Subject: Camera crawler for steel tanks and hulls

Hello,

We inspect steel storage tanks and ship hulls, above and below the waterline. Today that takes scaffolding, rope teams or divers. We want a tethered magnetic crawler that carries a camera over the plate. We expect to take 40 a year.

It must climb vertical flat steel with 4.5 kg of our instruments on board, at 8 m/min or more, and turn on the spot there. At a friction of 0.5 it should hold at least 1.5 times its loaded weight, and it must stay put when the power is cut. Our instrument frame has four M5 screws on a 100 x 40 mm pattern. One person must be able to pull the empty crawler off the steel by hand, with no more than 350 N.

It works in air and down to 60 m of water (IP68), at 0 to 40 °C. With the camera in any position, and without the tether, it may be 330 mm long, 320 mm wide and 220 mm high. Without instruments it may weigh 8 kg.

We need a lit HD picture with zoom: ahead, down at the plate, overhead, and back along the tether. A full sweep should take no more than 45 s. The inspector must be able to judge a defect's size from the picture.

Our surface unit gives 48 V DC and at most 125 W at the vehicle. The tether also has a data pair and a video pair. It ends in an eight-pin plug, whose socket has an M16 x 1.5 mounting thread, and a flat eye, 20 mm across and 6 mm thick, for a 6 mm pin. We may haul on that eye with 400 N.

Running parts wear fast on rough plate. Our crews must be able to change them on site without opening anything sealed.

We are aiming at a build cost of 9,000 euros each, with all tooling paid off in the first year. How and where it is made is up to you.

Regards

The designer's answer:

**What the wall asks for**

1. **Loads.** I budget 6.2 kg for the vehicle, but the parts add up to about 7.2 kg. With instruments that is 11.7 kg x 9.81 = 115 N down the wall. At a friction of 0.5 and a factor of 1.5, the pull must be at least 115 x 1.5 / 0.5 = 345 N. Water at 60 m presses with about 6 bar.

**Staying on the steel**

2. **Tracks, not wheels.** With four wheels and one driven pair, only about half of a 500 N pull presses on driven rubber: 250 x 0.5 = 125 N against 115 N. Driving all four needs more sealed shafts or an extra transmission. A track drives its whole contact length from one shaft, and two tracks turn the vehicle on the spot.

3. **Fixed permanent magnets.** Electromagnets let go when the power is cut. Magnets in the lugs would mostly idle, as only about 10 of a track's 28 lugs touch at once. So six housings hang 3 mm above the steel, three beside each track. Each holds two 20 x 12 mm N45 discs, opposite poles down, under a 10 mm steel yoke. I estimate 83 N a housing, 500 N in all.

4. **Wear changes the gap.** As the lugs wear, the magnets sink and pull harder, to about 550 N. Three 0.5 mm shims above each housing allow for this: slacken two screws, draw one shim out, and the housing rises. The lowest pull, after that step and at 40 °C, is about 450 N.

5. **Tipping.** Even if all the weight sat at the camera axis, 131.5 mm up, it would tip with 115 x 0.1315 = 15 N m. On their legs the instruments stand above that axis: with their centre of gravity 100 mm above the legs' tops it is 71 x 0.1315 + 44 x 0.2925 = 22 N m. The magnets resist with at least 450 x 0.091 = 41 N m.

**A drive that fits inside its own belt**

6. **Motor lengthwise in the loop.** Motor, gearhead, brake and encoder are 99 mm long. Two laid end to end across the vehicle need 198 mm, and there are 162 mm between the gear covers, which the magnets and the camera's view also need. Inside the loop, a 16:24 bevel pair turns the drive, and 17, 27 and 29-tooth gears carry it to the rear wheel.

7. **Torque and speed.**
   - The gearhead gives 1.6 N m, so the wheel gets 1.6 x 24/16 x 29/17 x 0.91 = 3.7 N m.
   - The lift alone takes 57 N x 20.7 mm = 1.2 N m a track. With slide and seal friction I estimate 2.4.
   - Speed is 177 x 16/24 x 17/29 = 69 rpm, or 9 m/min.
   - Turning on a wall with payload takes an estimated 5.4 N m at a ground friction of 0.8, and 7.3 at 1.3. The driver's peak is 7.4.
   - At that peak the belt pulls 7.4 / 0.0207 = 357 N (rated 450), and the gearhead gives 3.2 N m (3.8 allowed for short times).
   - A spring-applied brake on the motor holds the track without power.

8. **Belt.** A bought 25 mm HTD 5M timing belt with glass cords gets a moulded rubber tread. Two 26-tooth wheels stand 195 mm apart. Acetal slide plates back both runs, so there are no road wheels to seal.

9. **The outer plate stays out of the seal.** Motor and bevel gears sit in a milled tub, closed by the inner plate, which also holds the board. The spur gears run under a cover on that plate. O-rings seal both joints, and lip seals close the wheels. The outer plate seals nothing, so it can come off for a belt change.

**Seeing in every direction**

10. **Tilt only.** A pan joint would add another sealed drive, and the tracks already turn the vehicle. The head turns endlessly between two uprights, with a slip ring in the right axle. A cable loop would have to unwind after each turn.

11. **Clearance.** The head's corners sweep a 64 mm radius. With the axis at 131.5 mm they stay 5 mm above the level of the deck's top and reach 196 mm. A 130 mm wide bay in the deck lets the 121 mm head look down at the plate. The head can also be clamped up to 15 mm lower, by hand. Behind it the instrument frame stands on four aluminium legs, 10 mm thick and 130 mm long. On a wall each takes 44 / 4 x 0.13 = 1.4 N m at its foot, or 15 MPa. The M5 stud there is the weakest section: levered over the foot's edge, and with 55 N from the instruments' tipping, it is pulled with 1,430 / 4.5 + 55 = 373 N, or 26 MPa.

12. **Tilt drive.** A 13 mm gearmotor gives 0.35 x 102/18 x 0.92 = 1.8 N m. A friction clutch slips at 2 x 310 N x 0.25 x 10.9 mm = 1.7 N m, so a knock doesn't reach the gearhead at full force. Speed is 8.5 x 18/102 = 1.5 rpm, or 40 s a turn.

13. **Picture.** A 1080p camera with 10x zoom sits between four lamps. Two laser lines 94 mm apart give the inspector a scale. For close zoom, which doesn't show both, the head board sends the camera's zoom setting up the data pair.

**Power, cables and the tether**

14. The junction box turns 48 V into 24 V. Each track's controller limits its draw to 1.8 A, which keeps the 24 V rail at 4.8 A, or 115 W. The price is that the hardest turn runs at about a quarter of full speed. Two cables run to the tracks through clips and glands; a third reaches the head through an elbow on the axle. The tether's eye sits in a 22 x 7 mm jaw on a 6 mm screw-out pin: 400 / (2 x 28.3) = 7 MPa in shear, and over a span of 11 mm 400 x 11 / 4 / 21.2 = 52 MPa in bending.

**Making 40 a year**

Every 10,000 euros of tooling adds 250 euros to each of the first 40 vehicles. That rules out casting dies and injection moulds. One track design serves both sides, rolled over, so its parts run in lots of 80.

- **Milled 6061-T6:** tub, plates, covers, uprights, junction box, safety eye, head shell and face. Aluminium keeps the mass down. Most pockets have corners of 3 mm or more for a normal cutter.
- **Deck:** laser-cut outline, then milled pockets from below.
- **Turned:** wheels, instrument legs and the camera head's hubs in aluminium; the drive wheels' hubs, most axles, sleeves and bezels in 316 stainless, ground where seals run.
- **Gears:** 16MnCr5, hobbed and case-hardened; the tilt gear is phosphor bronze and its pinion stainless steel.
- **Laser-cut:** yokes, shims, straps, magnet mounts.
- **Tread:** pressed and cured on the bought belt, the one part with its own mould.
- **Bought:** motors, bevel gears, bearings, seals, camera, lamps, lasers, slip ring, connectors, magnets.

**Assembly and belt change**

1. Build the wheels, gear shafts and motor units. Close each tub with its inner plate, then add the drive wheel, gears, grease and cover.
2. Add the idler, belt, slide plates, outer flanges and outer plate; tension the belt.
3. Build the hubs, axles and tilt drive into the head's shell, and close it with the face, which carries the camera.
4. Build the junction box. Each track, the head (with its open axle end capped) and the box are leak-tested as soon as they are closed, and their test ports plugged.
5. Bolt the box, tow bar, handles and tracks to the deck, then the magnets, uprights and head. The safety eye and the instrument legs come last, as the eye would stand in the way of an upright.

To change a belt, take out the outer tension screw and slacken the inner one. Remove the outer plate with its loose riser, then the two outer flanges. Belt and slide plates slide off sideways. The track stays on the deck and the gearbox stays shut.

**Check against the brief**

- **Holding, factor 1.5:** 450 x 0.5 / 115 = 1.96 by estimate; to be tested. That leaves 225 / 1.5 - 115 = 35 N for the weight of hanging tether.
- **Stays put without power:** permanent magnets and spring brakes; to be tested.
- **Payload of 4.5 kg on 100 x 40 mm:** met, with M5 threads in the tops of the four legs. Legs of 47 mm would clear the junction box, but not the view back.
- **8 m/min up a wall:** 9 m/min at rated torque; the climbing torque is to be tested.
- **Turning on a wall:** to be tested. At a friction of 1.3 almost no torque is left over. If it stalls, the spur gears must be geared lower, for which 9 m/min leaves about a tenth.
- **Pull-off, 350 N:** about (550 + 71) x 128.5 / 262.3 = 304 N at one handle; to be tested. There is no release lever.
- **60 m, IP68:** seals and glands are rated 10 bar, connectors 20. The head's 4 mm back wall sees about 0.44 x 0.6 x 79² / 4² = 103 MPa. To be pressure-tested.
- **0 to 40 °C:** to be tested.
- **Size:** met, 299 x 286 x 196 mm with the head sweeping, where 330 x 320 x 220 is allowed.
- **Mass, 8 kg:** met at about 7.2 kg, though over my own budget.
- **Views:** met ahead, down and overhead, at 40 s a turn of the 45 allowed. The view back is met as long as nothing hangs below the instrument frame, which the buyer has yet to confirm. On short legs the instruments would stand in front of the lens; the 130 mm legs hold the frame 61 mm above its axis. If the frame ends 10 mm behind its rear screws, the view is free from 9 degrees below level to 22 above, and 36 degrees wide between the rear legs, which a wider picture shows at its sides. The junction box hides the plate for about 0.65 m behind the vehicle.
- **HD picture, light and scale:** met ahead, down and overhead while the picture is wide enough to show both laser lines. Close zoom loses them; there the wide picture's scale is converted with the zoom setting that the head board sends up. The accuracy is to be tested. The scale is missed in the view back while the instrument legs are on: the lines run 47 mm either side of the centre, and the legs fill 45 to 55 mm. To size a defect seen there, the vehicle has to turn and look at it ahead. That doesn't meet the brief: the laser ports must move inwards until both lines pass between the legs, and their place beside the camera has to be worked out. The legs also shade part of the lamps; whether enough light gets past them is to be tested.
- **Supply, 125 W:** about 120 W, with some 5 W lost in the converter; to be tested.
- **Tether connector, eye and 400 N:** met, with an eight-pin M16 x 1.5 socket, a 22 x 7 mm jaw for the 20 x 6 mm eye, and 52 MPa in a pin of 316, which yields at about 205.
- **Running parts on site:** met for belts and slide plates, and for the idlers, which slide off whole, bearings and seals shut, once the inner tension screw is out too; missed for the drive wheels, which belong to the sealed gearbox and go to the workshop. Their toothed rims must become separate rings that slide off outwards and leave bearing and seals shut; whether enough wall remains under the teeth has to be worked out.
- **9,000 euros:** not costed. Shared track parts, bought drives and almost no tooling serve it, but the sum, with the tread's mould spread over 40 vehicles, has to be done before release.

**Weak spots**

- The pulls are for thick, bare, flat steel. In a hollow wall of 1.5 m radius I expect about 180 N, which holds the bare vehicle at a factor of only 1.3, and not the full payload. That stays open: I have to ask the buyer how tightly the walls curve and how thick their paint is, and for such walls thicker shim packs and longer screws must hang the magnets lower. Until then only the bare vehicle may go there, and on a safety line, tended and kept taut from above. It hooks into an eye on the deck, beside the camera. On a taut line a fall pulls with up to 2 x 71 = 142 N; as no line is always taut, the eye is sized for 1,000 N. That puts 500 / 8.8 = 57 MPa of shear on each of its two M4 screws, and, nose up, 1,000 x 13 / 40 = 325 N of pull on the rear one. With the eye's side up the line levers over the edge of the 10 mm wide foot, and each screw is pulled with 1,000 x 13 / 5 / 2 = 1,300 N, or 148 MPa. On the line the vehicle may only stand nose up, or turn until the eye's side is up; any further and the line would cross the camera head or the cables. On a bulging wall of that radius the housings come too close to the steel, so all shims must come out first.
- Some fits have only 0.02 mm of room a side, such as the motor plate in its tub, so I expect some hand fitting.
- Edges on the deck, uprights, outer plates and camera face need breaking by hand.

The model below doesn't yet have the loose rims or the laser ports further in. I won't release it without them.

design.py (build123d, millimetres) builds the pieces and their assembly, and ends with product, the parts list, where each made piece names the folder of its shop programs. Its other words: bodies: what moves as one, the first standing still; joins: how the copies of a body hold; joints: a tree, each at 0 in the pose drawn; after: joints that move first; holds_by: the pair that keeps a setting, or hand, or load; stops: copies that meet at the end of a range; couples: gears, screws, belts and cables; rolls: how it runs on the floor; cables: drawn only; order: each copy with the way it comes from, and how far; show: about six seconds of the product at work; along: threaded on before the wire is fixed; carries: the load of its use; yearly: how many are made in a year; spec: the ratings, loads, sizes and flows of such a product; drives: what moves each axis; tools: tool points with their payload. Part 1 of 4:

FILE: design.py
"""Magnetic inspection crawler: two sealed tracks, six magnets, a deck and a tilting camera head."""
import functools
import math

from build123d import *


# ---------------------------------------------------------------- standards
PITCH = {1.6: 0.35, 2: 0.4, 2.5: 0.45, 3: 0.5, 4: 0.7, 5: 0.8, 6: 1, 8: 1.25}  # ISO 261 coarse
CLEAR = {1.6: 1.8, 2: 2.4, 2.5: 2.9, 3: 3.4, 4: 4.5, 6: 6.6}  # ISO 273
CAP_HEAD = {1.6: (3, 1.5), 2: (3.8, 1.5), 2.5: (4.5, 2), 3: (5.5, 2.5), 4: (7, 3)}  # ISO 4762: head, key
COUNTERBORE = {1.6: 3.3, 2.5: 4.8, 3: 5.8, 4: 7.5}
SUNK_HEAD = 2.24  # ISO 10642: head over thread
GLAND = {1: (1.5, 0.75), 1.5: (2, 1.15)}  # O-ring cord: groove width and depth
B696, B698, B6801, B6803 = (6, 15, 5), (8, 19, 6), (12, 21, 5), (17, 26, 5)  # ball bearings: bore, outside, width
NEEDLE_BEARING_BORE, NEEDLE_BEARING_OD, NEEDLE_BEARING_L = HK0808 = (8, 12, 8)
NEEDLE_BEARING_NEEDLE, NEEDLE_BEARING_N, NEEDLE_BEARING_WALL = 1.5, 15, 0.5
WHEEL_BUSH, PINION_BUSH = (8, 10, 8), (3, 4.5, 3)  # ISO 3547 wrapped bushes: bore, H7 seat, width
BUSH_JOURNAL = WHEEL_BUSH[0] - 0.02  # f7
WHEEL_SEAL, HUB_SEAL, TILT_SEAL = (12, 19, 5), (20, 30, 6), (22, 30, 6)  # lip seals: shaft, bore, width
SEAL_GRIP, LIP_PRELOAD = 0.1, 0.1  # a free seal's oversize on the radius; its lip's undersize, as a share of the section
PAD_T, PAD_GAP = 1.5, 1.15  # a gap pad as it is sold, and the gap that squeezes it by a quarter
CIRCLIP_GROOVE, CIRCLIP_SLOT = 20, 1.1  # DIN 472, bore 19
LEAD, SEAT_FIT, JOURNAL_FIT = 0.3, 0.01, 0.008  # lead-in chamfer of seats and shaft ends; interference of the bearings' outer rings, and of the inner ones (m5)
WHEEL_SEAT, CROSS_SEAT, BEVEL_SEAT, NEEDLE_SEAT = (bearing[1] - SEAT_FIT for bearing in (B698, B696, B6801, HK0808))
DOWEL_D, DOWEL_L, DOWEL_IN, FIT = 3, 8, 4.5, 0.02  # ISO 2338; the interference of pins and bushes, and the play of pilots
SNAP_D, SNAP_WIRE, SNAP_GAP = 14, 1, 3  # DIN 7993 A14
POINT = math.tan(math.radians(20))  # 140 degree drill point

# ---------------------------------------------------------------- tracks: X rearward from the idler, Y up, Z outward
TRACK_X, AXLE_Z = 116, 27.5
BELT_PITCH, WHEEL_TEETH, BELT_TEETH = 5, 26, 104  # timing belt HTD 520-5M-25
WHEELBASE, CORD_R = BELT_PITCH * (BELT_TEETH - WHEEL_TEETH) / 2, WHEEL_TEETH * BELT_PITCH / (2 * math.pi)
WHEEL_R, BELT_BACK_R = CORD_R - 0.57, CORD_R + 1.17
TOOTH_W, TOOTH_H, NOTCH_D, NOTCH_H, NOTCH_TIP = 3, 2.06, 3.3, 2.16, 0.45  # HTD 5M tooth and groove
WHEEL_W, BELT_W, TREAD_R = 25.4, 25, 23.5
FLANGE_D, FLANGE_T = 42, 1
FLANGE_FLARE, FLANGE_BORE, FLANGE_PILOT, FLANGE_SINK, WHEEL_HOLE_R = 0.2, 22.6, 34.2, 1.5, 14.1
LUGS, LUG_TIP, LUG_ROOT, LUG_FILLET = 28, 5.5, 8, 2
PLATE_R, PLATE_IN, PLATE_OUT, PLATE_CHAMFER = 20.5, 14, 27, 4.5
TENSION_Z, TENSION_BORE, TENSION_SINK = 18.5, 7, 5
TENSION_TRAVEL = 2  # each way
MOUNT_Z, MOUNT_AT = 19, (64, 110)
PLATE_SCREW_AT, PLATE_SCREW_SINK = (75, 99), 6.5  # from below, through outer plate, riser and deck into the clamp block
# Gear train, all in the tub and on the inner plate: 62:1 gearhead, bevel pair 16 to 24, spur gears 17 to 27 to 29
MODULE, PINION_TEETH, TRANSFER_TEETH, GEAR_TEETH, BACKLASH = 0.8, 17, 27, 29, 0.06
TRANSFER_X = WHEELBASE - MODULE * (TRANSFER_TEETH + GEAR_TEETH) / 2
CROSS_X = TRANSFER_X - MODULE * (TRANSFER_TEETH + PINION_TEETH) / 2
GEAR_Z, GEAR_W, GEAR_PLAY, GEAR_ROOM_R, HEXAGON = 22.3, 8, 0.3, 13, 6
GEAR_END, SNAP_ROOM = GEAR_Z + GEAR_W, (17, 2)
BEVEL_MODULE, BEVEL_TEETH, BEVEL_FACE = 1, (16, 24), 4.8
PINION_BACK, PINION_END, BEVEL_END, BEVEL_HUB, BEVEL_PIN, BEVEL_PIN_D = 13.3, 21, 14.2, 14, 11.5, 2.5  # from the cones' apex
# Motor housing and what it holds
HOUSING_X, HOUSING_H, ROOM_X, ROOM_H, ROOM_R, PINION_ROOM_H = (23, 173.5), 16, 29, 11.1, 9, 9.3
BEVEL_ROOM, BEVEL_FLOOR, CROSS_SHOULDER, BOSS_D, BOSS_H, PILOT_H = 26, 10, 14.5, 24, 7.5, 4
MOTOR_D, MOTOR_GEARHEAD, MOTOR_CAN, MOTOR_BRAKE, MOTOR_ENCODER, MOTOR_BOSS, MOTOR_PCD = 22, 34, 46, 12, 7, 12, 17
MOTOR_SHAFT_D, MOTOR_SHAFT_L, MOTOR_FLAT = 6, 14, 2.5
MOTOR_PLATE_T, MOTOR_PLATE_W, MOTOR_PLATE_R, MOTOR_PLATE_FOOT, MOTOR_SCREW_Z = 11, 26, 3.2, 12.5, 3.3
MOTOR_X = CROSS_X - PINION_BACK - MOTOR_PLATE_T
FRONT_SCREWS, REAR_SCREWS, GEARBOX_SCREWS = ([(x, side * y) for side in (-1, 1)] for x, y in ((26.6, 12.5), (169.5, 12.5), (167.8, 10.3)))
SIDE_SCREW_Z, GEARBOX_SCREW_Z, PLATE_DOWEL = 23.5, 18.7, [(25.6, 7.2)]  # where the heads bear; each plate sits on a pilot and this dowel
SEAL_X, SEAL_H, SEAL_R = (27, 172), 14.4, 4.5
COVER_X, COVER_Z, COVER_OUT, COVER_SEAT, COVER_SCREW_R, COVER_SCREW_Z = 133, 22, 35, 33.7, 17.6, 31.5
COVER_SCREWS = [(WHEELBASE + COVER_SCREW_R * math.cos(math.radians(a)), COVER_SCREW_R * math.sin(math.radians(a))) for a in (-72, 0, 72)]
COVER_SCREWS += [(x, side * COVER_SCREW_R) for x in (CROSS_X, 178) for side in (-1, 1)] + [(CROSS_X - COVER_SCREW_R, 0)]
COVER_DOWELS = [(166, COVER_SCREW_R), (189, -COVER_SCREW_R)]
SLIDE_X, SLIDE_L, SLIDE_T, SLIDE_LEAD, SLIDE_LIP, SLIDE_LIP_L, SLIDE_LIP_H = sum(HOUSING_X) / 2, 150, 2, 0.8, 1, 140, 2.3
TAB_AT, TAB_W, TAB_L, TAB_SLOT, TAB_SLACK = 45, 10, 5.5, 2.5, 2  # the rear tab anchors the slide plate; the front one lets it grow with heat
WELL_X, WELL_H, WELL_Z = (32, 131.5), 10, 24  # pocket of the inner plate, for the driver board
BRIDGE_BED_X, BRIDGE_PAD = (53, 79), (14, 16)  # a bed across that pocket takes the H-bridge's heat through a gap pad
RELIEF_X, RELIEF_H = ((33, 70), (104, 140)), 13.5  # weight relief of the outer plate
DRIVER_SIZE, DRIVER_X, DRIVER_Z, DRIVER_HOLES, DRIVER_BOSS, BRIDGE_AT = (74, 18), 81, 20, [(-22, 0), (22, 0)], 6, (-9.5, 1.7)
STEM_X, STEM_Z, STEM_TOP, STEM_D, STEM_BORE = 125, 20.8, 14.5, 12, 3.3
STEM_M, STEM_PITCH, STEM_RING, STEM_FLAT = 6, 0.75, 9, 13  # the ports in the inner plate's edges: thread, middle of the O-ring, width of the flat
TRACK_CABLE, GRIP_M, GRIP_THREAD, GRIP_FLATS, GRIP_H, BOOT_H = 4.5, 8, 6, 11, 9, 18  # the cable gland on the stem
BEARING_Z, IDLER_PLAY, AXLE_D, AXLE_END = 0.6, 0.1, B698[0] - 0.03, 25
AXLE_SEAT, AXLE_TIP, AXLE_KEY, KEY_PILOT = 18.5, 22, 6.5, (6.6, 22.9)  # a hexagon in the outer plate holds the drive axle while its screw is turned
SLEEVE_NECK, SLEEVE_LEAD = (10.5, 1.2), (11, 1.4)  # the wheel sleeve's ends: diameter, length
STUB_FOOT, STUB_FOOT_D = 16, 9
HUB_SEAT, HUB_END, HUB_KNURL, HUB_WAY, HUB_GLAND = 16, -3, -7, 9, (14.5, -5.8, 1.3)  # the drive wheel's steel hub
BOARD_T = 1.6

# ---------------------------------------------------------------- deck and fittings
DECK_Z, DECK_T, DECK_W, DECK_FRONT = 57.5, 5, 264, -3
DECK_TOP = DECK_Z + DECK_T
DECK_SHOULDER, DECK_REAR, TAIL_W = 192, 251, 112
EAR_W, EAR_Y = 280, (54, 120)
BAY_R, BAY_Y = 65, 32
BLOCK_W, BLOCK_L, BLOCK_H, STRAP_T = 10, 62, 7, 3
BLOCK_Y = sum(MOUNT_AT) / 2
RISER_H = DECK_Z - AXLE_Z - PLATE_R
HANDLE_X, HANDLE_Y, HANDLE_SPAN = 110, 68, 96
HANDLE_D = 8
HANDLE_RISE, HANDLE_LEAN, HANDLE_REACH, HANDLE_BEND, HANDLE_THREAD = 22, 62, 27, 12, 7.5
TOW_W, TOW_H, TOW_BOSS_W, TOW_BOSS_H, TOW_SCREW_X, TOW_PIN_TIP, TOW_PIN_NOSE = 100, 10, 32, 20, 45, 28, 1.6
TOW_L, TOW_Y, TOW_PIN_Y, TOW_PIN_D, TOW_PIN_SEAT, TOW_HEAD = 22, 240, 243, 6, 3, (10, 4)
EYE_W, EYE_H = 22, 7  # the jaw between tow bar and deck, open to the rear
PAYLOAD_X, PAYLOAD_Y = 50, (160, 200)  # four M5 for the legs that hold the payload above the junction box and the view back
LEG_D, LEG_L, LEG_FLATS, LEG_STUD = 10, 130, 8, 16
SAFETY_X, SAFETY_Y, SAFETY_W, SAFETY_L, SAFETY_FOOT = -98, 26, 10, 46, 5  # the eye for the safety line
SAFETY_R, SAFETY_HOLE, SAFETY_H, SAFETY_SCREW = 10, 12, 13, 17
CLIP_X, CLIP_Y, STEM_WINDOW = 46, 130, (18, 21, 6.6)
SMALL_CLIP, LARGE_CLIP = (4, 10), (9, 12.5)  # bore, 0.5 under the cables that it grips, and reach
# Magnets: origin under the middle of the housing, +X inboard
MAGNET_GAP, CASE_W, CASE_L, CASE_H, CASE_R = 3, 26, 56, 39, 2
MAGNET_PLACES = [(75.5, 26), (65.5, 86), (67.5, 162)]
MAGNET_D, MAGNET_H, MAGNET_STEP, YOKE_T, CASE_FLOOR = 20, 12, 20.2, 10, 1.7
CAP_H, CAP_LEDGE, CAP_NOTCH, MOUNT_T, MOUNT_LIP = 9, 4, 7, 5, 4.5
SHIMS, SHIM_T = 3, 0.5  # between mount and deck
CASE_SCREWS = [(x, side * y) for x, y in ((9.8, 24.8), (-9, 24)) for side in (-1, 1)]
MOUNT_SCREWS = [(5, -14), (5, 14)]  # inboard of the uprights, where a key reaches them
# Junction box: origin under its middle
BOX_W, PLINTH_W, PLINTH_H = 84, 60, 5
BOX_Y, BOX_L, BOX_H, BOX_FLOOR, BOX_ROOM, LID_T = 204, 62, 38, 10, (76, 50, 10), 4
SOCKET_X, SOCKET_Z, TETHER_X, TETHER_Z = (-19, 0, 19), 23, 21, 23
LID_SCREWS = [(a * 38, b * 27) for a in (-1, 1) for b in (-1, 1)]
BOX_SCREWS = [(a * 20, b * 22) for a in (-1, 1) for b in (-1, 1)]
MAIN_SIZE, MAIN_HOLES, MAIN_LIFT = (72, 46), [(a * 26, b * 18) for a in (-1, 1) for b in (-1, 1)], 3
TEST_PORT, MAIN_THREAD = (-22, 0), 4.4
CONVERTER_AT, CONVERTER_BED, CONVERTER_PAD = (-17.8, 3.8), (19, 20.4, 1), (19, 20)  # a boss on the floor takes the converter's heat through a gap pad
RESISTOR_AT, RESISTOR_BED, RESISTOR_FLOOR, RESISTOR_THREAD, RESISTOR_TAB = (0, 0), (30, 14, 5.5), 7.5, 4.5, 1.3  # TO-220, under the main board

# ---------------------------------------------------------------- uprights: X rearward from the tilt axis, Y up from it, Z outward
TILT_Y, TILT_Z, UPRIGHT_X, UPRIGHT_T, UPRIGHT_R = 16, 131.5, 74.5, 5, 21.5
FOOT_W, FOOT_H, FOOT_X, HEEL_H, FORK_TOP = 17, 6, (-18, 112), 12, 10
FOOT_Y = DECK_TOP - TILT_Z
FOOT_SCREWS, FOOT_SCREW_Z, FOOT_END = (-8, 26, 66, 93), 11.5, 100  # the foot ends ahead of the cable gland
WINDOW_AT, WINDOW_Y, WINDOW_W, WINDOW_L = (4, 15, 26), -43, 5.5, 23
HEIGHT_TRAVEL, RIGHT_NECK, LEFT_NECK = 15, (25, 22.2), (16, 12)  # necks: diameter, across flats
WASHER_D, WASHER_T, WASHER_SINK = 24, 3, 1.5

# ---------------------------------------------------------------- head: X to the right, Y up, Z forward from the tilt axis
HEAD_W, HEAD_H, HEAD_R = 121, 87, 4.5
HEAD_HALF, SEAM_Z, WALL, HEAD_ROOM_R = 47, 31, 4, 15
LIP_H, LIP_W, FACE_FLOOR = 1.5, 2, 33.5
PORT_X, PORT_Y = 47, 30.5
LAMPS = [(side * PORT_X, y) for y in (0, -PORT_Y) for side in (-1, 1)]
LASERS = [(side * PORT_X, PORT_Y) for side in (-1, 1)]
LENS_PORT, LENS_CLEAR, LASER_PORT, LASER_CLEAR, LAMP_PORT, FACE_CHAMFER = 29, 25, 14, 11, 22, 0.5
BEZEL_T, BEZEL_PITCH, BEZEL_THREAD, LENS_GLASS, LASER_GLASS = 2, 0.5, 2.8, 3, 2  # the bezels screw in, M29 and M14
LAMP_D, LAMP_GLASS, LAMP_ROOM, LAMP_DEPTH, LAMP_WAY = 20, 3, 20.3, 10.8, 3.2
LAMP_GLAND = (LAMP_PORT + 1.5, HEAD_HALF - 2.2, 1.3)  # diameter, from, width
LENS_HOLE, LENS_RING, LASER_RING, LASER_D, LASER_L, LASER_Z = 22, 25, 11, 6, 18, 42.5
GROOVE_W, GROOVE_DEPTH, GROOVE_FILLET, GROOVE_PITCH, GROOVE_END = 5, 1.5, 1, 10.6, 39.3
GROOVE_STOP, GROOVE_SWELL, GROOVE_BLEND, GROOVE_ROW, GROOVE_TURN, GROOVE_SIDE = 18.3, (18.1, 26.8), 20, 15.2, 7.5, 55.7
CORNER_SCREWS = [(a * (HEAD_W / 2 - WALL), b * (HEAD_H / 2 - WALL)) for a in (-1, 1) for b in (-1, 1)]
CORNER_SCREW_Z = 6
CAMERA_W, CAMERA_H, CAMERA_L, CAMERA_Z = 45, 46, 76, 38.8
ENCODER = (42, 42, 4)  # the video encoder on the camera's back
CAMERA_SCREWS = [(z, y) for z in (-20, 10) for y in (-9, 9)]
BRACKET_T, BRACKET_W, BRACKET_FOOT, BRACKET_END, BRACKET_SCREWS = 2, 44, -39, -37, [(-33, -9), (-33, 9)]
HEAD_BOARD_SIZE, HEAD_BOARD_Z, STANDOFF_D, STANDOFF_L = (62, 64), -8, 4.2, 14
HEAD_BOARD_HOLES = [(a * 24, b * 17) for a in (-1, 1) for b in (-1, 1)]
CLAMP_T, CLAMP_SCREW = 6, 8
# Tilt joint: Z outward from the head's side
HUB_D, RIGHT_HUB_L, LEFT_HUB_L, HUB_CONE = 45, 13, 11, (5.5, 4.5)
HUB_M, HUB_PITCH, HUB_RELIEF, HUB_RING, HUB_SPIGOT = 30, 0.75, (28.8, 1.3), 39.5, (28, -7.5)  # the hubs screw in from outside
HOOK_D, HOOK_DEPTH, HOOK_Z = 4, 3, 5  # hole for a DIN 1810 B spanner, at the back
UPRIGHT_Z = UPRIGHT_X - HEAD_W / 2
NUT_M, NUT_FLATS, NUT_H, STUB_D, STUB_END = 22, 34, 11, 19, 38
ELBOW_D, ELBOW_W, ELBOW_DROP, ELBOW_LEAN = 19.5, 16, 13.5, 36
SPIGOT_D, SPIGOT_L, STUB_SCREW_Z, WIRE_WAY, SPIGOT_GROOVE = 12, 12, 34.5, 7.5, (10.4, 3.2)
SEAL_LEAD = (19.5, 2.5)  # DIN 3760: the cone that opens the tilt seal's lip starts at this diameter, and is so long
SWIVEL, STOP_D, STOP_L, STOP_IN, STOP_R = 35, 2, 6, 4.2, 7.7  # the elbow swings up so far, to keep its cable off the deck
TILT_MODULE, TILT_TEETH, TILT_PINION_TEETH, TILT_GEAR_Z, TILT_GEAR_W = 0.5, 102, 18, -15, 4
TILT_CENTRES = TILT_MODULE * (TILT_TEETH + TILT_PINION_TEETH) / 2
CLUTCH_D, CLUTCH_FLAT, PRESSURE_T, SPRING_H, AXLE_INNER_END, SENSOR_Z = 26, 7.7, 1.5, 1.87, -27, -19.5
SPRING_D, SPRING_BORE, SPRING_T = 35.5, 18.3, 0.9  # DIN 2093 C 35.5
SLIP_RING_D, SLIP_RING_L = 12.5, 20
LEAD_PLUG = (6.8, 16)  # its socket half is bonded in the elbow's spigot, its plug half ends the slip ring's leads
CHAMBER_D, COIL_R, COIL_TURNS = 11.5, 4, 2.75  # those leads, 70 long, are plugged in outside the axle and coil into this chamber
POSTS, POST_D, POST_SEAT = [(-25, -17.5), (-25, 17.5)], 6, 2.5
TILT_MOTOR_Z, TILT_PLATE_T, TILT_MOTOR_PCD, TILT_MOTOR_SINK, TILT_MOTOR_L = -23, 3.5, 9.5, 1.7, 52
BRIDGE_Z, BRIDGE_R, BRIDGE_RIM, BRIDGE_TAB = -10.4, 17.5, 4.2, 7.2

DOWN = (Align.CENTER, Align.CENTER, Align.MAX)
UP = (Align.CENTER, Align.CENTER, Align.MIN)
CUT = Mode.SUBTRACT


# ================================================================ features
def top(z):
    return Plane.XY.offset(z)


def under(z):
    return Plane((0, 0, z), (1, 0, 0), (0, 0, -1))


def facing(out, at, along=(1, 0, 0)):
    """The face that looks along out, at that distance from the origin."""
    return Plane(Vector(out) * at, along, out)


def both(spots):
    return [(side * x, y) for side in (-1, 1) for x, y in spots]


def flip(spots):
    return [(x, -y) for x, y in spots]


def seats(plane, spots, sink=0):
    return [Location(plane) * Pos(x, y, -sink) for x, y in spots]


def bores(plane, spots, d, depth, lead=0, point=False):
    with Locations(*seats(plane, spots)):
        Cylinder(d / 2, depth, align=DOWN, mode=CUT)
        if lead:
            Cone(d / 2, d / 2 + lead, lead, align=DOWN, mode=CUT)
    if point:
        with Locations(*seats(plane, spots, depth)):
            Cone(0, d / 2, POINT * d / 2, align=DOWN, mode=CUT)


def tap_drill(m, pitch=None):
    core = m - (pitch or PITCH[m])
    return round(core, 2 if core <= 3 else 1)


def tapped(plane, spots, m, depth):
    """Blind threads, drilled two pitches deeper."""
    bores(plane, spots, tap_drill(m), depth + 2 * PITCH[m], point=True)
    bores(plane, spots, m, depth)


def reamed(plane, spots, d, depth):
    """Blind pin holes, drilled 1 deeper."""
    bores(plane, spots, round(d - 0.1, 1), depth + 1, point=True)
    bores(plane, spots, d, depth)


def pilot(plane, spot, d, height):
    """A boss with a lead-in, for a bore of that diameter."""
    r = (d - FIT) / 2
    with Locations(*seats(plane, [spot])):
        Cylinder(r, height - LEAD, align=UP)
    with Locations(*seats(plane, [spot], LEAD - height)):
        Cone(r, r - LEAD, LEAD, align=UP)


def counterbored(plane, spots, m, sink, depth):
    bores(plane, spots, CLEAR[m], depth)
    bores(plane, spots, COUNTERBORE[m], sink)


def countersunk(plane, spots, m, depth, sink=0):
    bores(plane, spots, CLEAR[m], depth)
    rim = SUNK_HEAD * m / 2 + sink
    with Locations(*seats(plane, spots)):
        Cone(CLEAR[m] / 2, rim, rim - CLEAR[m] / 2, align=DOWN, mode=CUT)


def pocket(plane, sketch, depth):
    extrude(plane * sketch, depth, dir=-plane.z_dir, mode=CUT)


def oblong(xs, half, r):
    with BuildSketch() as shape:
        with Locations((sum(xs) / 2, 0)):
            RectangleRounded(xs[1] - xs[0], 2 * half, r)
    return shape.sketch


def rounded(w, h, r, grow=0):
    return oblong((-w / 2 - grow, w / 2 + grow), h / 2 + grow, r + grow)


def slotted(w, length):
    with BuildSketch() as shape:
        SlotOverall(length, w, rotation=90)
    return shape.sketch


def disc(d, x=0, y=0):
    with BuildSketch() as shape:
        with Locations((x, y)):
            Circle(d / 2)
    return shape.sketch


def band(line, width):
    """A strip along the outline that line(grow) gives."""
    return line(width / 2) - line(-width / 2)


def gland(plane, line, cord):
    pocket(plane, band(line, GLAND[cord][0]), GLAND[cord][1])


def ring_line(d, x=0, y=0):
    return lambda grow=0: disc(d + 2 * grow, x, y)


def runs(start, *steps, way=-1):
    """Radius and z along turned steps (diameter, end, chamfer at the start, chamfer at the end); way = 1 in a bore."""
    line, z = [], start
    for d, end, first, last in [(*step, 0, 0)[:4] for step in steps]:
        line += [(d / 2 + way * first, z), (d / 2, z + first)] if first else [(d / 2, z)]
        line += [(d / 2, end - last), (d / 2 + way * last, end)] if last else [(d / 2, end)]
        z = end
    return line


def hollow(start, *steps):
    return runs(start, *steps, way=1)


def half_section(outside, inside=None):
    inside = inside or [(0, outside[0][1]), (0, outside[-1][1])]
    with BuildSketch(Plane.XZ) as half:
        with BuildLine():
            Polyline(*outside, *inside[::-1], close=True)
        make_face()
    return half.sketch


def turned(outside, inside=None):
    revolve(half_section(outside, inside), Axis.Z)


def recess(d, z, width):
    """A groove in a bore."""
    bores(top(z + width), [(0, 0)], d, width)


def collar_groove(d, z, width):
    """A groove round a shaft."""
    extrude(top(z) * (disc(d + 6) - disc(d)), width, mode=CUT)


def flats(across, z0, z1, sides=(-1, 1)):
    with Locations(*[(side * (across / 2 + 5), 0, z0) for side in sides]):
        Box(10, 40, z1 - z0, align=UP, mode=CUT)


def hexagon(across, z0, z1):
    """Six flats on a shaft."""
    with BuildSketch(top(z0)) as waste:
        Circle(across)
        RegularPolygon(across / 2, 6, major_radius=False, mode=CUT)
    extrude(waste.sketch, z1 - z0, mode=CUT)


def key_socket(z, key, depth):
    with BuildSketch(top(z)) as socket:
        RegularPolygon(key / 2, 6, major_radius=False)
    extrude(socket.sketch, -depth, mode=CUT)


def polar(r, angle):
    return r * math.cos(angle), r * math.sin(angle)


def flank(module, teeth, backlash):
    """Radius and half angle of a 20 degree involute tooth at its root, base, middle and tip."""
    pitch = module * teeth / 2
    base, root, tip = pitch * math.cos(math.radians(20)), pitch - 1.25 * module, pitch + module
    involute = lambda r: math.tan(math.acos(base / r)) - math.acos(base / r)
    half = lambda r: (math.pi * module / 2 - backlash) / (2 * pitch) + involute(pitch) - involute(max(r, base))
    low = max(base, root)
    return [(r, half(r)) for r in (root, low, (low + tip) / 2, tip)]


def spur(module, teeth):
    root, low, middle, tip = flank(module, teeth, BACKLASH)
    step = 2 * math.pi / teeth
    with BuildLine() as tooth:
        for side in (-1, 1):
            ThreePointArc(*[polar(r, side * half) for r, half in (low, middle, tip)])
            if low[0] > root[0]:
                Line(*[polar(r, side * half) for r, half in (root, low)])
        ThreePointArc(*[polar(tip[0], side * tip[1]) for side in (-1, 0, 1)])
        ThreePointArc(*[polar(root[0], turn) for turn in (root[1], step / 2, step - root[1])])
    with BuildSketch() as wheel:
        make_face([edge.rotate(Axis.Z, 360 * k / teeth) for k in range(teeth) for edge in tooth.edges()])
    return wheel.sketch


# ================================================================ track module
def gear_room(grow=0):
    with BuildSketch() as room:
        with Locations(((CROSS_X + WHEELBASE) / 2, 0)):
            SlotCenterToCenter(WHEELBASE - CROSS_X, 2 * (GEAR_ROOM_R + grow))
    return room.sketch


def cover_seal_line(grow=0):
    return gear_room(1.7 + grow)


def housing_seal_line(grow=0):
    nose = SEAL_X[0] + SEAL_H
    with BuildSketch() as line:
        with Locations((nose, 0)):
            Rectangle(SEAL_X[1] + grow - nose, 2 * (SEAL_H + grow), align=(Align.MIN, Align.CENTER))
            Circle(SEAL_H + grow)
        fillet(line.vertices().group_by(Axis.X)[-1], SEAL_R + grow)
    return line.sketch


@functools.cache
def side_piece(inner, outer):
    """The chamfered outline that both side plates and the gear cover share."""
    with BuildPart() as piece:
        with BuildSketch(top(inner)):
            with Locations((WHEELBASE / 2, 0)):
                SlotCenterToCenter(WHEELBASE, 2 * PLATE_R)
        extrude(amount=outer - inner)
        chamfer(piece.edges().group_by(Axis.Z)[-1 if outer > inner else 0], PLATE_CHAMFER)
    return piece.part


NOSE = facing((-1, 0, 0), PLATE_R, (0, 0, 1))
EDGES = {side: facing((0, side, 0), PLATE_R) for side in (-1, 1)}  # both are drilled, so that the module serves either side
AXLE_BORE = B698[0] + 0.03


def side_plate(way):
    add(side_piece(way * PLATE_IN, way * PLATE_OUT))
    with BuildSketch(top(way * PLATE_IN)) as slot:  # of the idler axle
        SlotCenterToCenter(2 * TENSION_TRAVEL, B698[0] + 0.1)
    extrude(slot.sketch, way * (PLATE_OUT - PLATE_IN), mode=CUT)
    bores(NOSE, [(way * TENSION_Z, 0)], CLEAR[3], PLATE_R)
    bores(NOSE, [(way * TENSION_Z, 0)], TENSION_BORE, TENSION_SINK)


TAB_SLOTS = [(SLIDE_X + x, side * (HOUSING_H + SLIDE_T / 2), TAB_W - 1.3 + slack) for x, slack in ((-TAB_AT, TAB_SLACK), (TAB_AT, 0)) for side in (-1, 1)]
KEY_END = AXLE_TIP + LEAD


def make_outer_plate():  # it seals nothing: with it, its riser and the outer flanges off, the belt slides from the wheels
    inside, outside = under(PLATE_IN), top(PLATE_OUT)
    with BuildPart() as plate:
        side_plate(1)
        for xs in RELIEF_X:
            pocket(inside, oblong(xs, RELIEF_H, 7.5), WELL_Z - PLATE_IN)
        with BuildSketch(inside):
            for x, y, length in TAB_SLOTS:
                with Locations((x, y)):
                    SlotCenterToCenter(length, TAB_SLOT)
        extrude(amount=-TAB_L - 0.3, mode=CUT)
        bores(inside, [(CROSS_X, 0)], BOSS_D, BOSS_H + 0.3, LEAD)
        reamed(inside, flip(PLATE_DOWEL), DOWEL_D + FIT, DOWEL_IN)
        bores(inside, [(WHEELBASE, 0)], B698[0], AXLE_SEAT - PLATE_IN, LEAD)
        bores(inside, [(WHEELBASE, 0)], KEY_PILOT[0], KEY_PILOT[1] - PLATE_IN)
        with BuildSketch(top(AXLE_SEAT)):
            with Locations((WHEELBASE, 0)):
                RegularPolygon(AXLE_KEY / 2, 6, major_radius=False)
        extrude(amount=KEY_END - AXLE_SEAT, mode=CUT)
        countersunk(outside, [(WHEELBASE, 0)], 4, PLATE_OUT - AXLE_SEAT)
        counterbored(outside, FRONT_SCREWS + REAR_SCREWS, 3, PLATE_OUT - SIDE_SCREW_Z, PLATE_OUT - PLATE_IN)
        for side, edge in EDGES.items():
            counterbored(edge, [(x, -side * MOUNT_Z) for x in PLATE_SCREW_AT], 4, PLATE_SCREW_SINK, PLATE_R)
    return plate.part


def make_gear_cover():  # the gears run in 8 g of lithium EP grease, NLGI 2
    inside = top(-COVER_Z)
    with BuildPart() as cover:
        add(side_piece(-COVER_Z, -COVER_OUT))
        with Locations((COVER_X + 0.2, 0, -COVER_Z)):
            Box(WHEELBASE, 3 * PLATE_R, COVER_OUT, align=(Align.MIN, Align.CENTER, Align.MAX), mode=Mode.INTERSECT)
        pocket(inside, gear_room(), GEAR_END + GEAR_PLAY - COVER_Z)
        bores(top(-GEAR_END - GEAR_PLAY), [(TRANSFER_X, 0), (WHEELBASE, 0)], AXLE_BORE, COVER_SEAT - GEAR_END - GEAR_PLAY)
        reamed(inside, COVER_DOWELS, DOWEL_D + FIT, DOWEL_IN)
        counterbored(under(-COVER_OUT), COVER_SCREWS, 2.5, COVER_OUT - COVER_SCREW_Z, COVER_OUT - COVER_Z)
    return cover.part


DRIVER_SCREWS = [(DRIVER_X + x, y) for x, y in DRIVER_HOLES]
BRIDGE_BED_Z, WELL_ENDS = DRIVER_Z + PAD_GAP, ((WELL_X[0], BRIDGE_BED_X[0]), (BRIDGE_BED_X[1], WELL_X[1]))
PORT_FLATS = {side: facing((0, side, 0), HOUSING_H) for side in (-1, 1)}
SHAFT_WAY, INNER_RING_RELIEF = HK0808[0] + 1, (9.5, 0.5)


def make_inner_plate():
    inside, step = top(-PLATE_IN), under(-COVER_Z)
    with BuildPart() as plate:
        side_plate(-1)
        with Locations((COVER_X, 0, -COVER_Z)):  # step for the gear cover
            Box(WHEELBASE, 3 * PLATE_R, PLATE_OUT, align=(Align.MIN, Align.CENTER, Align.MAX), mode=CUT)
        pocket(inside, oblong(WELL_X, WELL_H, 3.5), BRIDGE_BED_Z - PLATE_IN)
        for xs in WELL_ENDS:
            pocket(inside, oblong(xs, WELL_H, 3.5), WELL_Z - PLATE_IN)
        with Locations(*seats(top(-DRIVER_Z), DRIVER_SCREWS)):
            Cylinder(DRIVER_BOSS / 2, WELL_Z - DRIVER_Z, align=DOWN)
        tapped(top(-DRIVER_Z), DRIVER_SCREWS, 2.5, 4.2)
        gland(inside, housing_seal_line, 1)
        pilot(inside, (CROSS_X, 0), BEVEL_ROOM, PILOT_H)
        reamed(inside, PLATE_DOWEL, DOWEL_D + FIT, DOWEL_IN)
        bores(inside, [(WHEELBASE, 0)], HUB_SEAL[1], HUB_SEAL[2], LEAD)
        bores(inside, [(WHEELBASE, 0)], HUB_SEAL[0] + 1, COVER_Z - PLATE_IN)
        gland(step, cover_seal_line, 1)
        bores(step, [(CROSS_X, 0)], NEEDLE_SEAT, HK0808[2], LEAD)
        bores(step, [(CROSS_X, 0)], SHAFT_WAY, COVER_Z - PLATE_IN + PILOT_H)
        bores(step, [(TRANSFER_X, 0)], STUB_FOOT_D, COVER_Z - STUB_FOOT, LEAD)
        reamed(step, flip(COVER_DOWELS), DOWEL_D - FIT, DOWEL_IN)
        tapped(step, COVER_SCREWS, 2.5, 5.3)
        counterbored(step, GEARBOX_SCREWS, 3, COVER_Z - GEARBOX_SCREW_Z, COVER_Z - PLATE_IN)
        counterbored(under(-PLATE_OUT), FRONT_SCREWS, 3, PLATE_OUT - SIDE_SCREW_Z, PLATE_OUT - PLATE_IN)
        for side, edge in EDGES.items():  # the upper port takes the cable stem, the lower the test plug
            tapped(edge, [(x, side * MOUNT_Z) for x in MOUNT_AT], 4, 6.8)
            with Locations(*seats(PORT_FLATS[side], [(STEM_X, side * STEM_Z)])):
                Box(STEM_FLAT, PLATE_OUT, PLATE_R, align=UP, mode=CUT)
            bores(PORT_FLATS[side], [(STEM_X, side * STEM_Z)], STEM_M, HOUSING_H - WELL_H)
            gland(PORT_FLATS[side], ring_line(STEM_RING, STEM_X, side * STEM_Z), 1)
    return plate.part


MOTOR_SLOT_X = MOTOR_X + MOTOR_PLATE_T / 2


def make_motor_housing():
    mouth, back = under(-PLATE_IN), top(PLATE_IN)
    with BuildPart() as housing:
        extrude(top(-PLATE_IN) * oblong(HOUSING_X, HOUSING_H, 1), 2 * PLATE_IN)
        pilot(back, (CROSS_X, 0), BOSS_D, BOSS_H)
        pocket(mouth, oblong((ROOM_X, MOTOR_SLOT_X + ROOM_R), ROOM_H, ROOM_R) & oblong((0, MOTOR_SLOT_X), 20, 1), PLATE_IN + ROOM_H)
        pocket(mouth, Pos(MOTOR_SLOT_X, 0) * rounded(MOTOR_PLATE_T, MOTOR_PLATE_W, MOTOR_PLATE_R, FIT), PLATE_IN + MOTOR_PLATE_FOOT)
        pocket(mouth, oblong((MOTOR_X, CROSS_X), PINION_ROOM_H, 1), PLATE_IN + BEVEL_FLOOR)
        bores(mouth, [(CROSS_X, 0)], BEVEL_ROOM, PLATE_IN + BEVEL_FLOOR)
        bores(under(BEVEL_FLOOR), [(CROSS_X, 0)], CROSS_SEAT, CROSS_SHOULDER + B696[2] - BEVEL_FLOOR, LEAD)
        bores(under(CROSS_SHOULDER + B696[2]), [(CROSS_X, 0)], *INNER_RING_RELIEF)
        tapped(mouth, FRONT_SCREWS + GEARBOX_SCREWS, 3, 8.2)
        tapped(back, FRONT_SCREWS + REAR_SCREWS, 3, 7.5)
        reamed(mouth, flip(PLATE_DOWEL), DOWEL_D - FIT, DOWEL_IN)
        reamed(back, PLATE_DOWEL, DOWEL_D - FIT, DOWEL_IN)
    return housing.part


MOTOR_SCREWS = [polar(MOTOR_PCD / 2, math.radians(a)) for a in range(45, 360, 90)]
BEVEL_WAY = 17


def make_motor_plate():  # Z along the motor's shaft, X across the track
    with BuildPart() as plate:
        with BuildSketch(Plane.YZ.offset(-PLATE_IN + 0.05)):
            with Locations((0, MOTOR_PLATE_T / 2)):
                RectangleRounded(MOTOR_PLATE_W, MOTOR_PLATE_T, MOTOR_PLATE_R)
        extrude(amount=PLATE_IN + MOTOR_PLATE_FOOT - 0.08)
        bores(under(0), [(0, 0)], MOTOR_BOSS + FIT, MOTOR_PLATE_T, LEAD)
        bores(top(MOTOR_PLATE_T), [(0, 0)], BEVEL_SEAT, B6801[2], LEAD)
        bores(top(MOTOR_PLATE_T), [(0, 0)], BEVEL_WAY, MOTOR_PLATE_T - MOTOR_SCREW_Z)
        counterbored(top(MOTOR_PLATE_T), MOTOR_SCREWS, 2.5, MOTOR_PLATE_T - MOTOR_SCREW_Z, MOTOR_PLATE_T)
    return plate.part


SLIDE_HALF = PLATE_IN - 0.1


def make_slide_plate():  # between the wheels' flanges its lips back the ends of the belt's teeth, clear of the cords, and lean on the side plates
    with BuildPart() as slide:
        Box(SLIDE_L, 2 * SLIDE_HALF, SLIDE_T, align=UP)
        chamfer(slide.edges().filter_by(Axis.Y).group_by(Axis.Z)[-1], SLIDE_LEAD)
        with BuildSketch():
            with Locations(*both([(TAB_AT, -SLIDE_HALF)])):
                Rectangle(TAB_W, TAB_L, align=(Align.CENTER, Align.MAX))
            with Locations(*both([(TAB_AT + side * TAB_W / 2, -SLIDE_HALF - 1.6) for side in (-1, 1)])):
                Circle(1.6, mode=CUT)
        extrude(amount=SLIDE_T)
        with BuildSketch(top(SLIDE_T)):
            with Locations(*[(0, side * (SLIDE_HALF - SLIDE_LIP / 2)) for side in (-1, 1)]):
                SlotOverall(SLIDE_LIP_L, SLIDE_LIP)
        extrude(amount=SLIDE_LIP_H)
    return slide.part


def along_belt(s):
    """The place on the cord line s behind the top of the idler, with Y outward."""
    arc = math.pi * CORD_R
    rear, s = divmod(s, WHEELBASE + arc)
    turn = max(s - WHEELBASE, 0) / CORD_R
    place = Location((min(s, WHEELBASE) + CORD_R * math.sin(turn), CORD_R * math.cos(turn)), -math.degrees(turn))
    return Location((WHEELBASE, 0), 180) * place if rear else place


def loop(inner, outer):
    with BuildSketch() as strip:
        with Locations((WHEELBASE / 2, 0)):
            SlotCenterToCenter(WHEELBASE, 2 * outer)
            SlotCenterToCenter(WHEELBASE, 2 * inner, mode=CUT)
    return strip.sketch


def make_belt():  # the tread, vulcanised onto the buffed back of the toothed belt
    foot, tip, pitch = TREAD_R - CORD_R - 0.5, AXLE_Z - CORD_R, BELT_TEETH * BELT_PITCH / LUGS
    with BuildPart() as tread:
        with BuildSketch() as side:
            add(loop(BELT_BACK_R, TREAD_R))
            plain = side.vertices()
            with Locations(*[along_belt((k + 0.5) * pitch) for k in range(LUGS)]):
                Polygon((-LUG_ROOT / 2, foot), (LUG_ROOT / 2, foot), (LUG_TIP / 2, tip), (-LUG_TIP / 2, tip), align=None)
            rise = lambda v: math.hypot(v.X - min(max(v.X, 0), WHEELBASE), v.Y)
            fillet([v for v in side.vertices() if abs(rise(v) - TREAD_R) < 0.01 and min(v.distance(end) for end in plain) > 0.01], LUG_FILLET)
        extrude(amount=BELT_W / 2, both=True)
    return tread.part


CIRCLIP_Z, AXLE_THREAD, NOTCH_AT = BEARING_Z + B698[2], 9.5, WHEEL_R - NOTCH_H + NOTCH_D / 2
WHEEL_GROOVES = [polar(NOTCH_AT, math.pi / 2 + 2 * math.pi * k / WHEEL_TEETH) for k in range(WHEEL_TEETH)]
IDLER_Z, IDLER_CIRCLIP_Z, SEAL_Z = BEARING_Z - IDLER_PLAY, CIRCLIP_Z - IDLER_PLAY, WHEEL_W / 2 - WHEEL_SEAL[2]
WHEEL_HOLES, FLANGE_SCREWS = ([polar(WHEEL_HOLE_R, 2 * math.pi * k / 9) for k in range(9) if (k % 3 == 0) == screwed] for screwed in (False, True))
WHEEL_RIM = runs(-WHEEL_W / 2, (2 * WHEEL_R, WHEEL_W / 2))
IDLER_BORE = hollow(-WHEEL_W / 2, (WHEEL_SEAT, WHEEL_W / 2, LEAD, LEAD))
DRIVE_BORE = hollow(-WHEEL_W / 2, (HUB_SEAT, BEARING_Z, 0.5), (WHEEL_SEAT, WHEEL_W / 2, 0, LEAD))


def toothed_wheel(bore, circlips):
    with BuildSketch() as rim:
        Circle(WHEEL_R)
        with Locations(*WHEEL_GROOVES):
            Circle(NOTCH_D / 2, mode=CUT)
        fillet([v for v in rim.vertices() if abs(math.hypot(v.X, v.Y) - WHEEL_R) < 0.001 and abs(v.Y) > 0.001], NOTCH_TIP)
    extrude(rim.sketch, WHEEL_W / 2, both=True)
    revolve(half_section(bore), Axis.Z, mode=CUT)
    bores(top(WHEEL_W / 2), WHEEL_HOLES, 5, WHEEL_W)
    for face in (top(WHEEL_W / 2), under(-WHEEL_W / 2)):
        pocket(face, disc(FLANGE_PILOT + 0.1) - disc(FLANGE_BORE - 0.4), FLANGE_SINK)
        tapped(face.offset(-FLANGE_SINK), FLANGE_SCREWS, 2, 4.5)
    for z in circlips:
        recess(CIRCLIP_GROOVE, z, CIRCLIP_SLOT)


def make_idler_wheel():
    with BuildPart() as wheel:
        toothed_wheel(IDLER_BORE, (-IDLER_CIRCLIP_Z - CIRCLIP_SLOT, IDLER_CIRCLIP_Z))
    return wheel.part


def make_drive_wheel():
    with BuildPart() as wheel:
        toothed_wheel(DRIVE_BORE, (CIRCLIP_Z,))
    return wheel.part


WHEEL_FLANGE = (runs(-FLANGE_SINK, (FLANGE_PILOT, 0, LEAD)) + [(WHEEL_R, 0)] + runs(FLANGE_FLARE, (FLANGE_D, FLANGE_T)), hollow(-FLANGE_SINK, (FLANGE_BORE, FLANGE_T)))


def make_wheel_flange():  # it turns with the belt whose edge it guides; its holes drain the wheel's
    with BuildPart() as flange:
        turned(*WHEEL_FLANGE)
        bores(top(FLANGE_T), WHEEL_HOLES, 4, FLANGE_T + FLANGE_SINK)
        countersunk(top(FLANGE_T), FLANGE_SCREWS, 2, FLANGE_T + FLANGE_SINK, 0.05)
    return flange.part


SLEEVE_L = PLATE_IN - CIRCLIP_Z
WHEEL_SLEEVE = (runs(0, SLEEVE_NECK, (WHEEL_SEAL[0], SLEEVE_L - SLEEVE_LEAD[1])) + [(SLEEVE_LEAD[0] / 2, SLEEVE_L)], hollow(0, (B698[0], SLEEVE_L)))


def make_wheel_sleeve():  # the ground and chromed land of a wheel seal, bonded on its axle; it spaces the bearing's inner ring from the side plate
    with BuildPart() as sleeve:
        turned(*WHEEL_SLEEVE)
    return sleeve.part


HEXAGON_END = SNAP_ROOM[1] - GEAR_END
SNAP_Z = HEXAGON_END - 0.55 * SNAP_WIRE
WHEEL_HUB = (runs(-GEAR_END, (SNAP_D, HEXAGON_END, LEAD), (HUB_SEAT, -GEAR_Z), (HUB_SEAL[0], -WHEEL_W / 2, 0.8), (HUB_SEAT + 0.04, HUB_END, 0, 0.5)),
             hollow(-GEAR_END, (WHEEL_BUSH[1], WHEEL_BUSH[2] - GEAR_END, LEAD), (HUB_WAY, HUB_END)))

def make_wheel_hub():  # knurled where it is pressed into the wheel, ground and chromed where the seal runs
    with BuildPart() as hub:
        turned(*WHEEL_HUB)
        hexagon(SNAP_D, HEXAGON_END, -GEAR_Z)
        collar_groove(*HUB_GLAND)
        with Locations((0, 0, SNAP_Z)):
            Torus(SNAP_D / 2 + 0.1 * SNAP_WIRE, 0.6 * SNAP_WIRE, mode=CUT)
    return hub.part


WHEEL_JOURNAL, JOURNAL_LEAD = B698[0] + JOURNAL_FIT, 0.6  # the bearing slides over the axle's end, and is pressed up this taper
IDLER_HALF = runs(IDLER_Z, (WHEEL_JOURNAL, IDLER_CIRCLIP_Z - JOURNAL_LEAD)) + runs(IDLER_CIRCLIP_Z, (AXLE_D, AXLE_END, 0, 0.5))
IDLER_AXLE = flip(IDLER_HALF[::-1]) + runs(-IDLER_Z, (10, IDLER_Z)) + IDLER_HALF
DRIVE_AXLE = runs(0.2 - COVER_SEAT, (BUSH_JOURNAL, -BEARING_Z, LEAD), (10, BEARING_Z), (WHEEL_JOURNAL, CIRCLIP_Z - JOURNAL_LEAD)) + runs(CIRCLIP_Z, (AXLE_D, AXLE_TIP, 0, 0.7))
CROSS_SHAFT = runs(-GEAR_END, (HK0808[0], CROSS_SHOULDER), (B696[0] + JOURNAL_FIT, CROSS_SHOULDER + B696[2], 0, LEAD))
GEAR_STUB = runs(STUB_FOOT, (STUB_FOOT_D + FIT, COVER_Z, LEAD), (HK0808[0], COVER_SEAT - 0.2, 0, LEAD))
ACROSS = Plane((-10, 0, 0), (0, 0, 1), (-1, 0, 0))


def make_idler_axle():  # the tension screws thread through its ends
    with BuildPart() as axle:
        turned(IDLER_AXLE)
        bores(ACROSS, [(-TENSION_Z, 0), (TENSION_Z, 0)], 3, 20)
    return axle.part


def make_drive_axle():  # its screw clamps the bearing's inner ring and the sleeve between its collar and the outer plate
    with BuildPart() as axle:
        turned(DRIVE_AXLE)
        hexagon(AXLE_KEY - 3 * FIT, AXLE_SEAT - LEAD, AXLE_TIP)
        tapped(top(AXLE_TIP), [(0, 0)], 4, AXLE_THREAD)
    return axle.part


def make_cross_shaft():  # the needles run on it; the spur pinion slides off its hexagon
    with BuildPart() as shaft:
        turned(CROSS_SHAFT)
        hexagon(HEXAGON - 2 * FIT, -GEAR_END, -GEAR_Z)
        bores(ACROSS, [(BEVEL_PIN, 0)], BEVEL_PIN_D, 20)
    return shaft.part


def make_gear_stub():
    with BuildPart() as stub:
        turned(GEAR_STUB)
    return stub.part


def make_spur_pinion():
    with BuildPart() as gear:
        extrude(spur(MODULE, PINION_TEETH), GEAR_W)
        key_socket(GEAR_W, HEXAGON, GEAR_W)
    return gear.part


def make_transfer_gear():
    with BuildPart() as gear:
        extrude(spur(MODULE, TRANSFER_TEETH), GEAR_W)
        bores(top(GEAR_W), [(0, 0)], NEEDLE_SEAT, GEAR_W, LEAD)
    return gear.part


def make_wheel_gear():
    with BuildPart() as gear:
        extrude(spur(MODULE, GEAR_TEETH), GEAR_W)
        key_socket(GEAR_W, SNAP_D + 2 * FIT, GEAR_W)
        bores(top(GEAR_W), [(0, 0)], *SNAP_ROOM)
    return gear.part


STEM_THREAD, STEM_NECK, STEM_HEAD, STEM_TAP = HOUSING_H - WELL_H, (5, 1.3), 4, GRIP_THREAD + 1
PORT_THREAD = ((STEM_M, -STEM_NECK[1], 0.5), (STEM_NECK[0], 0))
CABLE_STEM = (runs(-STEM_THREAD, *PORT_THREAD, (STEM_D, STEM_TOP, 0, LEAD)), hollow(-STEM_THREAD, (STEM_BORE, STEM_TOP)))
PLUG_HEAD, PLUG_KEY, PLUG_PILOT = 4.2, (4, 2.5), (4.1, 3)  # key socket and the hole that it is broached from: across, deep
TEST_PLUG = runs(-STEM_THREAD, *PORT_THREAD, (STEM_D, PLUG_HEAD, 0, 0.5))


def make_cable_stem():  # its shoulder closes the port's O-ring groove, and its head takes the cable gland
    with BuildPart() as stem:
        turned(*CABLE_STEM)
        tapped(top(STEM_TOP), [(0, 0)], GRIP_M, STEM_TAP)
        flats(GRIP_FLATS, STEM_TOP - STEM_HEAD, STEM_TOP)
    return stem.part


def make_test_plug():  # it shuts the lower port on the same O-ring as the stem, after the leak test
    with BuildPart() as plug:
        turned(TEST_PLUG)
        bores(top(PLUG_HEAD), [(0, 0)], *PLUG_PILOT)
        key_socket(PLUG_HEAD, *PLUG_KEY)
    return plug.part


# ================================================================ deck and fittings
MOUNT_X = (TRACK_X - MOUNT_Z, TRACK_X + MOUNT_Z)
DECK_MOUNT_SCREWS, DECK_RISER_SCREWS = (both([(x, y) for y in MOUNT_AT]) for x in MOUNT_X)
DECK_PLATE_SCREWS = both([(MOUNT_X[1], y) for y in PLATE_SCREW_AT])
PAYLOAD_HOLES = both([(PAYLOAD_X, y) for y in PAYLOAD_Y])
DECK_MAGNET_SCREWS = both([(x - dx, y + dy) for x, y in MAGNET_PLACES for dx, dy in MOUNT_SCREWS])
DECK_FOOT_SCREWS = both([(UPRIGHT_X + FOOT_SCREW_Z, TILT_Y + y) for y in FOOT_SCREWS])
DECK_HANDLE_SCREWS = both([(HANDLE_X, HANDLE_Y), (HANDLE_X, HANDLE_Y + HANDLE_SPAN)])
DECK_BOX_SCREWS = [(x, BOX_Y + y) for x, y in BOX_SCREWS]
DECK_TOW_SCREWS = both([(TOW_SCREW_X, TOW_Y)])
CLIP_SCREWS = [(-CLIP_X, CLIP_Y - SMALL_CLIP[1]), (CLIP_X, CLIP_Y - LARGE_CLIP[1])]
DECK_EYE_SCREWS = [(SAFETY_X, SAFETY_Y - SAFETY_SCREW), (SAFETY_X, SAFETY_Y + SAFETY_SCREW)]
STEM_AT = TRACK_X - STEM_Z
DECK_STEMS = both([(STEM_AT, STEM_X)])
DECK_POCKETS = [((-44, 44), (189, 219))]  # weight relief from below
DECK_POCKETS += [(tuple(sorted(side * x for x in xs)), ys) for side in (-1, 1) for xs, ys in (((104, 127), (4, 58)), ((104, 127), (77, 113)))]
DECK_SKIN = 2


def make_deck():
    with BuildPart() as deck:
        with BuildSketch() as plan:
            half = [(DECK_W / 2, DECK_FRONT), (DECK_W / 2, EAR_Y[0] - 8), (EAR_W / 2, EAR_Y[0]), (EAR_W / 2, EAR_Y[1]), (DECK_W / 2, EAR_Y[1] + 8),
                    (DECK_W / 2, DECK_SHOULDER - 16), (DECK_W / 2 - 16, DECK_SHOULDER), (MOUNT_X[0] - 8, DECK_SHOULDER), (TAIL_W / 2, DECK_SHOULDER + 33), (TAIL_W / 2, DECK_REAR)]
            Polygon(*half, *[(-x, y) for x, y in half[::-1]], align=None)
            with Locations((0, BAY_Y - BAY_R)):  # the bay lets the camera look down at the steel
                SlotCenterToCenter(2 * BAY_R, 2 * BAY_R, rotation=90, mode=CUT)
            fillet([v for v in plan.vertices() if not (abs(v.Y - BAY_Y) < 0.1 or v.Y > BAY_Y and abs(v.X) < 1)], 3.5)
        extrude(amount=DECK_T)
        bores(top(DECK_T), DECK_MOUNT_SCREWS + DECK_PLATE_SCREWS, CLEAR[4], DECK_T)
        with BuildSketch():  # a track comes off with its cable and plug through these windows
            with Locations(*both([(STEM_AT + STEM_WINDOW[0] / 2 - STEM_WINDOW[2], STEM_X + STEM_WINDOW[1] / 2 - STEM_WINDOW[2])])):
                RectangleRounded(*STEM_WINDOW)
        extrude(amount=DECK_T, mode=CUT)
        bores(top(DECK_T), [(0, TOW_PIN_Y)], TOW_PIN_D + 0.1, DECK_T)
        bores(top(DECK_T), PAYLOAD_HOLES, 5, DECK_T)
        bores(top(DECK_T), DECK_FOOT_SCREWS, 3, DECK_T)
        bores(top(DECK_T), CLIP_SCREWS + DECK_RISER_SCREWS + DECK_EYE_SCREWS, 4, DECK_T)
        countersunk(top(DECK_T), DECK_MAGNET_SCREWS, 3, DECK_T, 0.1)
        countersunk(top(DECK_T), DECK_TOW_SCREWS, 4, DECK_T, 0.1)
        countersunk(under(0), flip(DECK_HANDLE_SCREWS + DECK_BOX_SCREWS), 4, DECK_T, 0.1)
        for xs, ys in DECK_POCKETS:
            pocket(under(0), Pos(0, -sum(ys) / 2) * oblong(xs, (ys[1] - ys[0]) / 2, 5.5), DECK_T - DECK_SKIN)
    return deck.part


BLOCK_HOLES, RISER_HOLES = ([(0, y - BLOCK_Y) for y in places] for places in (MOUNT_AT, PLATE_SCREW_AT))


def mount_block(height):
    with BuildPart() as block:
        extrude(rounded(BLOCK_W, BLOCK_L, 1), height)
        bores(top(height), BLOCK_HOLES, CLEAR[4], height)
    return block.part


def make_riser():
    with BuildPart() as riser:
        add(mount_block(RISER_H))
    return riser.part


def make_outer_riser():  # a spacer on the outer plate's two screws: it comes off with that plate, and the belt passes under the deck
    with BuildPart() as riser:
        extrude(rounded(BLOCK_W, BLOCK_L, 1), RISER_H)
        bores(top(RISER_H), RISER_HOLES, CLEAR[4], RISER_H)
    return riser.part


def make_clamp_strap():
    with BuildPart() as strap:
        add(mount_block(STRAP_T))
    return strap.part


def make_clamp_block():
    with BuildPart() as block:
        add(mount_block(BLOCK_H))
        bores(top(BLOCK_H), RISER_HOLES, 4, BLOCK_H)  # the outer plate's screws thread into these
    return block.part


def make_handle():
    out, up = HANDLE_REACH * math.sin(math.radians(HANDLE_LEAN)), HANDLE_RISE + HANDLE_REACH * math.cos(math.radians(HANDLE_LEAN))
    leg = [(0, 0), (0, HANDLE_RISE), (out, up)]
    with BuildPart() as handle:
        with BuildLine() as path:
            FilletPolyline(*[(x, -HANDLE_SPAN / 2, z) for x, z in leg], *[(x, HANDLE_SPAN / 2, z) for x, z in leg[::-1]], radius=HANDLE_BEND)
        with BuildSketch(Plane((0, -HANDLE_SPAN / 2, 0))):
            Circle(HANDLE_D / 2)
        sweep(path=path.wire())
        tapped(under(0), [(0, -HANDLE_SPAN / 2), (0, HANDLE_SPAN / 2)], 4, HANDLE_THREAD)
    return handle.part


def make_tow_bar():  # origin on its top face
    with BuildPart() as bar:
        with BuildSketch(Plane.XZ) as front:
            half = [(TOW_W / 2, 0), (TOW_W / 2, -TOW_H), (TOW_BOSS_W / 2 + 5, -TOW_H), (TOW_BOSS_W / 2 - 1, -TOW_BOSS_H)]
            Polygon(*half, *[(-x, z) for x, z in half[::-1]], align=None)
            fillet([v for v in front.vertices() if abs(v.X) < TOW_W / 2 - 1], 5.5)
        extrude(amount=TOW_L / 2, both=True)
        bores(top(0), both([(TOW_SCREW_X, 0)]), 4, TOW_H)
        pocket(top(0), Pos(0, TOW_PIN_Y - TOW_Y + EYE_W / 2) * rounded(EYE_W, 2 * EYE_W, 8), EYE_H)
        bores(top(0), [(0, TOW_PIN_Y - TOW_Y)], TOW_PIN_D, TOW_BOSS_H)
        bores(top(-EYE_H), [(0, TOW_PIN_Y - TOW_Y)], TOW_PIN_D + 0.1, TOW_PIN_SEAT)
    return bar.part


TOW_PIN_END = TOW_PIN_TIP - DECK_TOP
TOW_THREAD = (TOW_PIN_END + 6, -DECK_T - EYE_H - TOW_PIN_SEAT + 1)
TOW_PIN = [(2.4, TOW_PIN_END)] + runs(TOW_THREAD[0], (TOW_PIN_D, 0, 0.6), (1.15 * TOW_HEAD[0], TOW_HEAD[1], 0, 0.6))
